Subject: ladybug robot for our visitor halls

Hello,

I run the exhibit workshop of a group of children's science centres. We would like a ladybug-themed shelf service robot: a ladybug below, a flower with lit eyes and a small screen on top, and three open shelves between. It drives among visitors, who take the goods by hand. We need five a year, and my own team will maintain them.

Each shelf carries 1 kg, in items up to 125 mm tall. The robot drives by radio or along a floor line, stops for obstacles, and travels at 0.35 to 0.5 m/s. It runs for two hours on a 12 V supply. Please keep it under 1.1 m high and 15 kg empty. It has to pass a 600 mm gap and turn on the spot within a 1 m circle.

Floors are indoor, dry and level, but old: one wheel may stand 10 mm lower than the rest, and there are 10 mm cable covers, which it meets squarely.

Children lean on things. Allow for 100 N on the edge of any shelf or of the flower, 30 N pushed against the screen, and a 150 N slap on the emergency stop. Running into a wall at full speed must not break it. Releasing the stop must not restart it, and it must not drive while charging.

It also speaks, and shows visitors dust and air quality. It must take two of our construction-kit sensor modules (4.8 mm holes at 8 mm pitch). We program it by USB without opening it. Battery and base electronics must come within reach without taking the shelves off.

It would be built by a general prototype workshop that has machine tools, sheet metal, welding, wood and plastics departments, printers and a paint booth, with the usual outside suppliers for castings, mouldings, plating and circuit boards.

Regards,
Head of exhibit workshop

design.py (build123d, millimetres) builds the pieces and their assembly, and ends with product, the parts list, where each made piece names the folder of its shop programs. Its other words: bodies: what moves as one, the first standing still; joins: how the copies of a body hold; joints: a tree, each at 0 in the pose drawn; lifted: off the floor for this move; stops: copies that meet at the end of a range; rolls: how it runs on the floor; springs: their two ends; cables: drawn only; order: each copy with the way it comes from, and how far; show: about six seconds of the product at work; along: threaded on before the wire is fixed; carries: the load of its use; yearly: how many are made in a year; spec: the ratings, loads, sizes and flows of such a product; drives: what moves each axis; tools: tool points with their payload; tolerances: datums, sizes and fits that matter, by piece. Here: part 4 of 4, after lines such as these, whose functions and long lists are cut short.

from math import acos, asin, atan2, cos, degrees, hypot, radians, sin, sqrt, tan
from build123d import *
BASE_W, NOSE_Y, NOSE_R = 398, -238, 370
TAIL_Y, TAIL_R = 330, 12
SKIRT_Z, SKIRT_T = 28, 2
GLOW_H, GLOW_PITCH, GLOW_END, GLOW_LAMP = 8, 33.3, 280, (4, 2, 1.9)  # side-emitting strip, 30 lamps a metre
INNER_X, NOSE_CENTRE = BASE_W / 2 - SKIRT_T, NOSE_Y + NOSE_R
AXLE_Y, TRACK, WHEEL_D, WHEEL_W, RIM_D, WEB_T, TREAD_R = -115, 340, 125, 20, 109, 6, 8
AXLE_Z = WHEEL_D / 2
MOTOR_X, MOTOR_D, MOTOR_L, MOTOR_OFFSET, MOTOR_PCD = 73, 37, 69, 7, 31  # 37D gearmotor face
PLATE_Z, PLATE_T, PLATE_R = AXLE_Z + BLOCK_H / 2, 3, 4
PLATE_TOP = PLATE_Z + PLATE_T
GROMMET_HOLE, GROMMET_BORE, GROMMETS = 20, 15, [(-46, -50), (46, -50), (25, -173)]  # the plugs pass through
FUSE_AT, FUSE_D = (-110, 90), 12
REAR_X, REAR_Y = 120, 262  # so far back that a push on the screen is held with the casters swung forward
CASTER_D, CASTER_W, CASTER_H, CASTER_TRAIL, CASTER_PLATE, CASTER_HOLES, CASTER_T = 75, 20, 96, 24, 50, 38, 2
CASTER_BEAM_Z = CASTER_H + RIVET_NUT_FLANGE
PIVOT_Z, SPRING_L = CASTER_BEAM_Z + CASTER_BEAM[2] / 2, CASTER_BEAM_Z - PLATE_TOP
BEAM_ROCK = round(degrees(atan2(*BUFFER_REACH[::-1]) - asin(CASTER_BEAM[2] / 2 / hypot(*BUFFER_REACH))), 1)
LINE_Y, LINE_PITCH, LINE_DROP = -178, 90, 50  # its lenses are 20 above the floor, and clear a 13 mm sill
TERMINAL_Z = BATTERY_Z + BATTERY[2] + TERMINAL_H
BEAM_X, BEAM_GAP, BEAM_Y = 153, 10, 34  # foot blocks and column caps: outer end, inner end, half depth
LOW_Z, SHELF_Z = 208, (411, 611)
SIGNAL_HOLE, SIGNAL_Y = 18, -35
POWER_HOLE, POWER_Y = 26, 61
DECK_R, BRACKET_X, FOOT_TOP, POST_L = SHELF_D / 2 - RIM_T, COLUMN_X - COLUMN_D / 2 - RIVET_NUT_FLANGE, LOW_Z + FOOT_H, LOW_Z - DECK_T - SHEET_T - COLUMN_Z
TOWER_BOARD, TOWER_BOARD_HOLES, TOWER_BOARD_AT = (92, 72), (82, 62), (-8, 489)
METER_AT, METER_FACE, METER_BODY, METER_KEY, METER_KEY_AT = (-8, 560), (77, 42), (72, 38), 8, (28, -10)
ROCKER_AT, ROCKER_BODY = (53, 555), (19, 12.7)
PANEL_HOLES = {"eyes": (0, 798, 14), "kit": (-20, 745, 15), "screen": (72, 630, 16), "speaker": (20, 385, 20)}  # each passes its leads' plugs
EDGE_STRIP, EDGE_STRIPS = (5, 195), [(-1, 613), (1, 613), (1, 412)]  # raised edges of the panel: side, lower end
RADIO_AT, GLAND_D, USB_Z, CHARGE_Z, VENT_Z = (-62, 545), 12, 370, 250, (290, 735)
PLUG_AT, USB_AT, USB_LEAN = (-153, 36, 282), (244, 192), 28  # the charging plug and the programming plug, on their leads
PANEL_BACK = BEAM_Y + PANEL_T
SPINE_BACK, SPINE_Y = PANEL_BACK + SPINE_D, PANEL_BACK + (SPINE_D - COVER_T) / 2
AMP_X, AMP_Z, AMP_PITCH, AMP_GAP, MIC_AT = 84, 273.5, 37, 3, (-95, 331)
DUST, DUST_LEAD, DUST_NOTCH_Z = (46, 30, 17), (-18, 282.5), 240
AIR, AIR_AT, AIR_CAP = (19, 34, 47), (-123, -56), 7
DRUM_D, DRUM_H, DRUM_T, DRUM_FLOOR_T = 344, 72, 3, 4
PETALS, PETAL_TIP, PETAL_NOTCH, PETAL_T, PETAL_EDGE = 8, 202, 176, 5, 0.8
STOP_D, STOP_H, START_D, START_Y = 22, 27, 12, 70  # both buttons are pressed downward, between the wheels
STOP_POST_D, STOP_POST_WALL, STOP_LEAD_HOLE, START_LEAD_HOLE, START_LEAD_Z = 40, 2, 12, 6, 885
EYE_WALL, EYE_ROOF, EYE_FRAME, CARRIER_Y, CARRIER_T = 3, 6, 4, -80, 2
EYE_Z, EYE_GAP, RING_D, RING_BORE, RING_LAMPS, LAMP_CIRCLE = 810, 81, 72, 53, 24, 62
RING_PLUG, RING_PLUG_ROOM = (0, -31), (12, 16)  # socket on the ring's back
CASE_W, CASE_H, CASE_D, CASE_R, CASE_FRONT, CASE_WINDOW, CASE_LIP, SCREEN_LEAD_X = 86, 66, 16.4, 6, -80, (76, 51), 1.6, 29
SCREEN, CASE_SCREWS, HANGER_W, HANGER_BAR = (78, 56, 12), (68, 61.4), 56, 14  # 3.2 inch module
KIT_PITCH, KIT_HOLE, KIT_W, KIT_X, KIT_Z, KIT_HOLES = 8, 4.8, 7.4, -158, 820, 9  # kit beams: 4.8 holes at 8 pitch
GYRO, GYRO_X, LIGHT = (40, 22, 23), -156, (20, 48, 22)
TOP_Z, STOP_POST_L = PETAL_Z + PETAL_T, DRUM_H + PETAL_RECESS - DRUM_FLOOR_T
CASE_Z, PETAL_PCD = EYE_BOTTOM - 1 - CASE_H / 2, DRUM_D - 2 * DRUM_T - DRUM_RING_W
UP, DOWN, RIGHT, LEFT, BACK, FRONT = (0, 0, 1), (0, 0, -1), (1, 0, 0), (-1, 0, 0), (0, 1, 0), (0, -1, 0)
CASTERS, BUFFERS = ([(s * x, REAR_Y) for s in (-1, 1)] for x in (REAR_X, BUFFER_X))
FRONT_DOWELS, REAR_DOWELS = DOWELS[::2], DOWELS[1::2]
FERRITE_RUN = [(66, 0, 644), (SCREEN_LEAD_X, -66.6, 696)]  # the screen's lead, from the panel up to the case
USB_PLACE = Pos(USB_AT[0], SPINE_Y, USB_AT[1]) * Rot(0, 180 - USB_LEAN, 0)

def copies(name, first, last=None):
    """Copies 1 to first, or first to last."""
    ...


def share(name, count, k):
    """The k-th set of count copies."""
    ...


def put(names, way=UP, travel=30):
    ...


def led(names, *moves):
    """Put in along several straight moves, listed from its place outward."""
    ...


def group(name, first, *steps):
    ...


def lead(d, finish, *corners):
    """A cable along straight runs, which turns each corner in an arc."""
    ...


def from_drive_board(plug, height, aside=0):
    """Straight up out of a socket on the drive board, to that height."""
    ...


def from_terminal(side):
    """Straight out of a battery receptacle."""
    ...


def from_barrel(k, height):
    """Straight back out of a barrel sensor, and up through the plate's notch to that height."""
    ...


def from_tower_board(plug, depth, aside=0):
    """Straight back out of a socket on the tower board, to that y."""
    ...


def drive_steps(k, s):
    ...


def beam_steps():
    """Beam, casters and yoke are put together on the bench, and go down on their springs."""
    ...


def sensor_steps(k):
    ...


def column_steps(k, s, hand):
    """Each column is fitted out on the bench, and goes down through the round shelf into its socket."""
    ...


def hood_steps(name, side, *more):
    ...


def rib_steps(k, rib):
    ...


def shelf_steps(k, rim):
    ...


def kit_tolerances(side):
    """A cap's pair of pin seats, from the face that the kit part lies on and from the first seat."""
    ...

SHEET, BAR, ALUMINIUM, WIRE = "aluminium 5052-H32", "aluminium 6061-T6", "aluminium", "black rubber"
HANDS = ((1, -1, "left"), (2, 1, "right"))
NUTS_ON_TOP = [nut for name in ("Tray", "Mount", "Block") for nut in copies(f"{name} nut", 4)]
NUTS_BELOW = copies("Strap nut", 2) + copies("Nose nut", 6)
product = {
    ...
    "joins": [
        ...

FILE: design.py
        ["Wristband-2", "Half deck-1", "rests"], ["Wristband-3", "Wristband-2", "rests"], ["Wristband-4", "Wristband-3", "rests"],
    ],
    "joints": [
        *[{"name": f"{hand} wheel", "type": "hinge", "on": "frame", "moves": f"{hand} wheel", "at": [s * TRACK / 2, AXLE_Y, AXLE_Z], "axis": RIGHT} for _, s, hand in HANDS],
        {"name": "caster beam", "type": "hinge", "on": "frame", "moves": "caster beam", "at": [0, REAR_Y, PIVOT_Z], "axis": BACK,
         "range": [-BEAM_ROCK, BEAM_ROCK], "lifted": True},
        *[{"name": f"swivel {n}", "type": "hinge", "on": "caster beam", "moves": f"fork {n}", "at": [x, y, CASTER_H - 7], "axis": UP} for n, (x, y) in enumerate(CASTERS, 1)],
        *[{"name": f"roller {n}", "type": "hinge", "on": f"fork {n}", "moves": f"roller {n}", "at": [x, y + CASTER_TRAIL, CASTER_D / 2], "axis": RIGHT}
          for n, (x, y) in enumerate(CASTERS, 1)],
    ],
    "stops": [{"joint": "caster beam", "at": s * BEAM_ROCK, "between": ["Caster beam-1", f"Beam buffer-{k}"]} for k, s, _ in HANDS],
    "springs": [{"copy": f"Caster spring-{k}", "from": ["frame", [x, y, PLATE_TOP]], "to": ["caster beam", [x, y, CASTER_BEAM_Z]]} for k, (x, y) in enumerate(BUFFERS, 1)],
    "drives": [{"joint": f"{hand} wheel", "by": [f"Gearmotor-{k}", f"Motor shaft-{k}"], "rated": 0.45, "peak": 2.26, "speed": 372, "brake": False} for k, _, hand in HANDS],
    "rolls": {"along": FRONT, "wheels": [*[[f"{hand} wheel", f"Tyre-{k}"] for k, _, hand in HANDS], *[[f"roller {n}", f"Caster wheel-{n}"] for n in (1, 2)]]},
    "tools": [{"on": deck, "at": [0, -DECK_R / 2, z], "payload_kg": 1} for deck, z in zip(("Round deck-1", "Half deck-1", "Half deck-2"), (LOW_Z, *SHELF_Z))],
    "tolerances": {"Chassis": {"datums": [(0, AXLE_Y, PLATE_Z), *[(x, y, PLATE_Z + PLATE_T / 2) for x, y in FRONT_DOWELS]]},
                   **{f"{hand.title()} cap": kit_tolerances(s) for _, s, hand in HANDS}},
    "carries": [{"on": [deck], "newtons": 10} for deck in ("Round deck-1", "Half deck-1", "Half deck-2")],
    # Rails
    #   BAT  12 V, 15 A: battery, panel fuse, drive board, on 1.5 mm2. The chassis carries no pole.
    #   CHARGE 14.2 V, 2 A: a constant-voltage charger, the charging plug, a 5 A diode and a 3 A resettable fuse, to BAT. The diode leaves the lead dead without the charger.
    #   SW   12 V, 2 A: BAT through a 3 A resettable fuse, the tower's power lead and the rocker switch. It feeds both converters, the meter, eyes and strip.
    #   STOP 12 V, 0.3 A: SW through the stop button. It charges the bridges' capacitors through 47 ohm, so that the motor relay closes on no inrush.
    #   COIL 12 V, 50 mA: STOP through the start button, and then through the holding relay's own contact, to the coils of both relays.
    #   VM   12 V, 10 A at stall: BAT through the 16 A motor relay, to the two bridges. The controller measures it, and so finds a welded contact.
    #   VG   12 V, 20 mA: the higher of SW and VM, for the gate drivers, which so stay alive in a stop.
    #   5 V, 2 A on each board, from its own converter.
    # Stop
    #   The stop button drops both relays: one cuts VM; the other's back contact makes the bridges short the motors, and tells the controller, which clears its command.
    #   Letting the button out starts nothing. Only the start button pulls the relays in again.
    #   Both coils return through a transistor that the charger turns off: by the link from the inhibit pole to minus in its plug, and by its voltage as well.
    # Loads
    #   Left and right motor, 1.25 A rated and 5 A at stall: a bridge of four 35 A transistors and a resettable fuse that holds 1.25 A, each; motor leads of 2 x 0.5 mm2.
    #   Each motor brakes and reverses through its own 3 ohm, 15 W resistor on the drive board. The controller stops the wheels before it reverses them.
    #   Encoders, three barrel sensors, line sensor: inputs of the drive controller; a lead each. Strip, 0.27 A: a transistor on the drive board.
    #   Eyes, 0.12 A each: a transistor each on the tower board. Screen, radio, kit modules, dust and air sensors, amplifier: tower controller; a lead each.
    #   The two controllers talk over the link lead, whose four-pole PH plugs fit no other socket; the USB lead programs the tower controller.
    "cables": [
        # battery, fuse and drive board
        lead(3, "red rubber", *from_terminal(1), (-34, FUSE_AT[1], TERMINAL_Z), (*FUSE_AT, TERMINAL_Z), (*FUSE_AT, PLATE_Z + 36)),
        lead(3, "red rubber", *from_drive_board("battery", 124, 2.5), (-79.5, -36, 124), (-79.5, FUSE_AT[1], PLATE_Z + 24), (FUSE_AT[0] + 5, FUSE_AT[1], PLATE_Z + 24)),
        lead(3, WIRE, *from_drive_board("battery", 132, -2.5), (-34, -36, TERMINAL_Z), *from_terminal(-1)[::-1]),
        # motors and encoders
        *[lead(d, finish, *from_drive_board(f"{hand} {what}", height), (x + s * off, y, height), (x + s * off, y, z), (s * tail, AXLE_Y + 34, z), (s * tail, AXLE_Y + 16, z))
          for (_, s, hand), (x, y) in zip(HANDS, GROMMETS) for z in [AXLE_Z - MOTOR_OFFSET]
          for what, d, finish, height, off, tail in (("motor", 4, "red rubber", 116, 2.5, 15), ("encoder", 3, WIRE, 118, -2.5, 9))],
        # barrel sensors, line sensor and strip
        *[lead(4, WIRE, *from_drive_board(f"{hand} sensor", 118), *from_barrel(k, 118)[::-1]) for k, hand in enumerate(("left", "middle", "right"))],
        lead(4, "grey rubber", *from_drive_board("line", 118), (*GROMMETS[2], 118), (*GROMMETS[2], PLATE_Z - LINE_DROP + 7)),
        lead(3, WIRE, *from_drive_board("glow", 124), (170, -30, 112), (170, 210, 112), (186, 276, 112), (186, 276, 75), (INNER_X - 1.8, 276, SKIRT_Z + GLOW_H)),
        # base to tower: power behind the panel, signals through the opening under the speaker, and the charging lead
        lead(5, WIRE, *from_drive_board("tower", 138), (12, 0, 138), (4, POWER_Y, 138), (4, POWER_Y, 260), (3, 77, 330), *from_tower_board("power", 77)[::-1]),
        lead(4, "#5a1a1a rubber", *from_drive_board("link", 126), (2, SIGNAL_Y, 126), (2, SIGNAL_Y, 215), (2, 44, 215), (18, 60, 215), (18, 60, 290), (-15, 75, 360),
             *from_tower_board("link", 75)[::-1]),
        lead(3, WIRE, *from_drive_board("charge", 138), (-5, POWER_Y, 138), (-5, SPINE_Y, CHARGE_Z), (-114, SPINE_Y, CHARGE_Z), (-150, 52, 224), (-174, 42, 240),
             (-190, PLUG_AT[1], PLUG_AT[2] - 4), (PLUG_AT[0] - 17, PLUG_AT[1], PLUG_AT[2] - 4)),
        # air and dust sensors, amplifier and speaker
        lead(2.5, "#3a2a20 rubber", *from_tower_board("air", 70), (-44, 70, 330), (-22, 60, 262), (-22, 60, 213), (-5, 43, 213), (-5, -42, 213), (-36, -48, 216), (-58, -68, 211),
             (-92, -66, 217), (AIR_AT[0] + AIR[0] / 2 + 2, AIR_AT[1] - 8, LOW_Z + 14)),
        *[lead(2, finish, *from_tower_board("dust", 68, off), (off - 32, 68, 430), (17 + off, 68, 385), (17 + off, 26, 385), (x, 26, 244), (x, -32.6, 244),
               (x, -32.6, DUST_LEAD[1]), (x, -58, DUST_LEAD[1]), (off - 16, -58, 298)) for finish, off in (("white rubber", -1.1), (WIRE, 1.1)) for x in [DUST_LEAD[0] + off]],
        lead(3, WIRE, *from_tower_board("audio", 70), (22, 70, 385), (22, 24, 385), (48, 24, 300), (56, 1.5, AMP_Z + 2), (81, 1.5, AMP_Z + 2), (81, -22, AMP_Z + 2)),
        *[lead(1.6, finish, (81, -22, AMP_Z - drop), (81, 2, AMP_Z - drop), (50, 2, AMP_Z - drop), (28, 2, 286 - drop), (28, -11, 286 - drop)) for finish, drop in (("red rubber", 2), (WIRE, 4))],
        # switch, stop and start buttons, meter, radio and USB
        *[lead(2, "red rubber", *from_tower_board("rocker", 70, 2 * s), (ROCKER_AT[0], 70, ROCKER_AT[1] - 3 * s), (ROCKER_AT[0], BEAM_Y + 17, ROCKER_AT[1] - 3 * s)) for s in (-1, 1)],
        lead(3, "yellow rubber", *from_tower_board("stop", 68), (9.5, 68, 560), (0, 62, 740), (0, 62, PANEL_HOLES["eyes"][1] + 4), (0, 0, PANEL_HOLES["eyes"][1] + 4), (0, 0, TOP_Z - 30)),
        *[lead(1.6, finish, (x, 6, TOP_Z - 30), (x, 6, START_LEAD_Z), (x, START_Y, START_LEAD_Z), (x, START_Y, TOP_Z - 20)) for finish, x in (("yellow rubber", -1), ("blue rubber", 1))],
        lead(2.5, WIRE, *from_tower_board("meter", 68), (-25, 68, METER_AT[1]), (-25, BEAM_Y + 16, METER_AT[1])),
        lead(3, "grey rubber", *from_tower_board("radio", 68), (RADIO_AT[0], 68, RADIO_AT[1] - 15), (RADIO_AT[0], PANEL_BACK + 8, RADIO_AT[1] - 15)),
        lead(4, WIRE, *[tuple((USB_PLACE * Pos(0, 0, z)).position) for z in (6, -25)], (210, SPINE_Y, 241), (201, SPINE_Y, 277), (135, SPINE_Y, USB_Z),
             (42, SPINE_Y, USB_Z), (42, SPINE_Y, 420), (66, SPINE_Y, 450), (66, 58, TOWER_BOARD_AT[1] - 4), (38, 58, TOWER_BOARD_AT[1] - 4)),
        # eyes, screen and kit modules
        *[lead(2.5, WIRE, *from_tower_board(f"{hand} eye", 72), (s * 30, 72, 570), (s * 30, 72, 700), (s * 2, 47, 760), (s * 2, 47, PANEL_HOLES["eyes"][1]), (s * 2, -48, PANEL_HOLES["eyes"][1]),
               (s * EYE_GAP / 2, -56, EYE_Z + RING_PLUG[1]), (s * EYE_GAP / 2, CARRIER_Y + 6, EYE_Z + RING_PLUG[1])) for _, s, hand in HANDS],
        lead(4, WIRE, *from_tower_board("screen", 71), (26, 70, 610), (71, 62, 628.5), (71, 14, 628.5), *FERRITE_RUN, (SCREEN_LEAD_X, -66.6, CASE_Z - SCREEN[1] / 2)),
        lead(3, WIRE, *from_tower_board("left kit", 68), (-6, 68, 560), (-22, 68, 620), (-20, 68, 745), (-20, 5, 745), (-40, -10, 754), (-72, -22, 764), (-93, -28, 786),
             (-100, -46, 802), (-122, -53, 836), (GYRO_X + GYRO[0] / 2, -53, 838)),
        lead(3, WIRE, *from_tower_board("right kit", 67), (10, 67, 560), (20, 66, 616), (75, 56, 632.5), (75, 20, 632.5), (82, 24, 755), (97, 36, 775), (130, 45, 795),
             (163, 42, KIT_Z - 1), (163, LIGHT[1] - BEAM_Y, KIT_Z - 1)),
    ],
    "order": [
        {"put": ["Chassis-1"]},
        put(NUTS_ON_TOP, UP, 8), put(NUTS_BELOW, DOWN, 8),
        put(share("Skirt nut", 2, 1), RIGHT, 8), put(share("Skirt nut", 2, 2), LEFT, 8), put(share("Skirt nut", 2, 3), FRONT, 8), put(copies("Grommet", 3), UP, 10),
        *beam_steps(),
        put("Fuse holder-1", DOWN, 45), put("Fuse nut-1", UP, 40),
        put(copies("Line standoff", 2), DOWN), put(copies("Line standoff screw", 2)), put("Line sensor-1", DOWN, 15), put(copies("Line sensor screw", 2), DOWN, 12),
        put(copies("Column socket", 2), UP, 40), put(copies("Deck post", 8), UP, 70), put(copies("Post screw", 8), DOWN),
        *drive_steps(1, -1), *drive_steps(2, 1),
        put(copies("Drive standoff", 4)), put(copies("Standoff screw", 4), DOWN, 12), put("Drive board-1"), put(copies("Drive board screw", 4)),
        put("Battery tray-1", DOWN, 45), put(copies("Tray screw", 4), DOWN, 15),
        # the battery goes in from above; later it is changed with the hoods off, tipped out backward under the round shelf
        put("Battery-1", UP, 100), group("strap", "Battery strap-1", put("Strap pad-1", DOWN, 60)), put("@strap", UP, 70), put(copies("Strap screw", 2)),
        group("skirt", "Side skirt-1", put(copies("Skirt corner", 2), UP, 100), put("Nose skirt-1", FRONT), *sensor_steps(1), *sensor_steps(2), *sensor_steps(3)),
        put("@skirt", UP, 200), put(share("Skirt screw", 2, 1), LEFT, 15), put(share("Skirt screw", 2, 2), RIGHT, 15), put(share("Skirt screw", 2, 3), BACK, 15),
        put(copies("Nose screw", 6)), put("Glow strip-1", DOWN, 20),
        group("round shelf", "Round deck-1", put(copies("Foot block", 2)), put(copies("Foot insert", 2), BACK, 12),
              put(copies("Foot bolt", 2)), put(copies("Foot nut", 2), DOWN, 15)),
        put(copies("Deck bearer", 2)), put("@round shelf", UP, 40), put(copies("Foot screw", 4) + copies("Bearer screw", 4), UP, 40),
        *column_steps(1, -1, "Left"), *column_steps(2, 1, "Right"),
        group("panel", "Centre panel-1", put(["Battery meter-1", "Rocker switch-1"], FRONT), put("Radio module-1", BACK), put(copies("Tower standoff", 4), BACK),
              put(copies("Panel screw", 4), FRONT), put("Tower board-1", BACK), put(copies("Tower board screw", 4), BACK),
              put(copies("Speaker cheek", 2) + copies("Edge strip", len(EDGE_STRIPS)), FRONT), put(copies("Cheek screw", 4), BACK)),
        put("@panel", BACK, 160), put(copies("Panel foot screw", 2), BACK, 150), put("Round rim-1", UP, 660),
        *rib_steps(1, "Spine rib-1"), *rib_steps(2, "Spine rib-2"), *rib_steps(3, "Spine roof-1"),
        put(copies("Rib screw", 6), BACK, 150), put(copies("Rib nut", 4), FRONT, 220),
        group("speaker box", "Speaker face-1", put("Speaker-1", BACK), put(copies("Speaker screw", 4), FRONT), put(copies("Speaker nut", 4), BACK, 12),
              put(copies("Amplifier screw", 2), FRONT), put(copies("Amplifier spacer", 2), BACK, 15), put("Amplifier-1", BACK, 15), put(copies("Amplifier nut", 2), BACK, 12)),
        put("@speaker box", FRONT, 150), put(copies("Face screw", 2), FRONT, 15), put("Grille-1", FRONT, 15), put(copies("Grille screw", 2), FRONT, 20),
        put(["Dust sensor-1", "Dust shield-1"], FRONT, 15), put(["Air sensor-1", "Air inlet-1"]),
        *shelf_steps(1, "Half rim-1"), *shelf_steps(2, "Top rim-1"),
        group("screen", "Screen case-1", put("Screen-1", BACK), put("Screen pad-1", BACK), led("Screen hanger-1", (0, 0, 3), (0, 50, 0)), put(copies("Case screw", 4), BACK)),
        group("rings", "Eye carrier-1", put(copies("Eye ring", 2), FRONT)),
        group("eyes", "Eye housing-1", put("@rings", BACK, 60), put(copies("Carrier screw", 4), BACK, 60), put("@screen", DOWN),
              put(copies("Hanger screw", 2), DOWN, 15), put(copies("Hanger nut", 2), UP, 12)),
        group("drum", "Drum floor-1", put("Drum wall-1"), put([*copies("Drum web", 2), "Stop post-1"], UP, 80), put("Drum ring-1")), group("beam", "Head beam-1", put("Eye back-1", FRONT)),
        put("@beam", FRONT, 80), put("@drum"), put(copies("Head screw", 6), UP, 45),
        group("petals", "Petal top-1", put(["Stop button-1", "Start button-1"], UP, 40), put(["Stop nut-1", "Start nut-1"], DOWN, 35)),
        put("@eyes", FRONT, 150), put(copies("Eye screw", 4)), put("@petals", UP, 40), put(copies("Petal screw", PETALS)),
        put(copies("Beam pin", 2), FRONT, 15), put("Kit beam-1", FRONT, 15), put("Gyro module-1", FRONT, 15), put(copies("Bush pin", 2), FRONT, 25),
        put(copies("Module pin", 2), RIGHT, 15), put("Light module-1", RIGHT, 15), put(copies("Block pin", 2), DOWN, 15), put(copies("Kit block", 2), DOWN, 15),
        group("cover", "Rear cover-1", *[step for k, s, _ in HANDS for step in (put(f"Gland-{k}", (s, 0, 0), 15), put(f"Gland nut-{k}", (-s, 0, 0), 15))]),
        led("@cover", (0, 35, 0), (0, 0, 12), (0, 200, 0)), put(share("Cover screw", 3, 1), LEFT, 120), put(share("Cover screw", 3, 2), RIGHT, 120),
        put("Ferrite-1", FRONT, 150),
        put("Charge plug-1", LEFT, 15), put("USB plug-1", RIGHT, 15),  # their leads go through the glands before the inner plugs are fitted
        # with the base still open, all leads are plugged in from above, the battery's last; both hoods come off again with the tower in place
        put(copies("Receptacle", 2), RIGHT, 10), *hood_steps("Hood", -1, put("Nose strip-1")), *hood_steps("Tail hood", 1),
        put("Puzzle cube-1", UP, 20), put("Tub-1", UP, 20), *[put(f"Wristband-{k}", UP, 20) for k in range(1, 5)],
    ],
    "show": [
        {"light": True, "seconds": 0.5},
        {"move": {"roll": 500}, "seconds": 2.5},
        {"move": {f"swivel {n}": 180 for n in (1, 2)}, "seconds": 1},
        {"move": {"roll": 0}, "seconds": 2.5},
    ],
    "spec": {"size": [None, TAIL_Y - NOSE_Y, TOP_Z + STOP_H], "volts": 12, "watts": 25, "run_hours": 2,
             "loads": [{"on": on, "newtons": newtons, "way": way, "at": at} for on, newtons, way, at in (  # a leaning hand, a palm, a finger
                 ("Half deck-2", 100, DOWN, (0, 10 - DECK_R, SHELF_Z[1])), ("Round deck-1", 100, DOWN, (0, 10 - DECK_R, LOW_Z)),
                 ("Petal top-1", 100, DOWN, (0, -DRUM_D / 2, TOP_Z)), ("Stop button-1", 150, DOWN, (0, 0, TOP_Z + STOP_H)),
                 ("Screen case-1", 30, BACK, (0, CASE_FRONT, CASE_Z - CASE_H / 2 + 3)))],
             "grams": 11400},  # an estimate
}
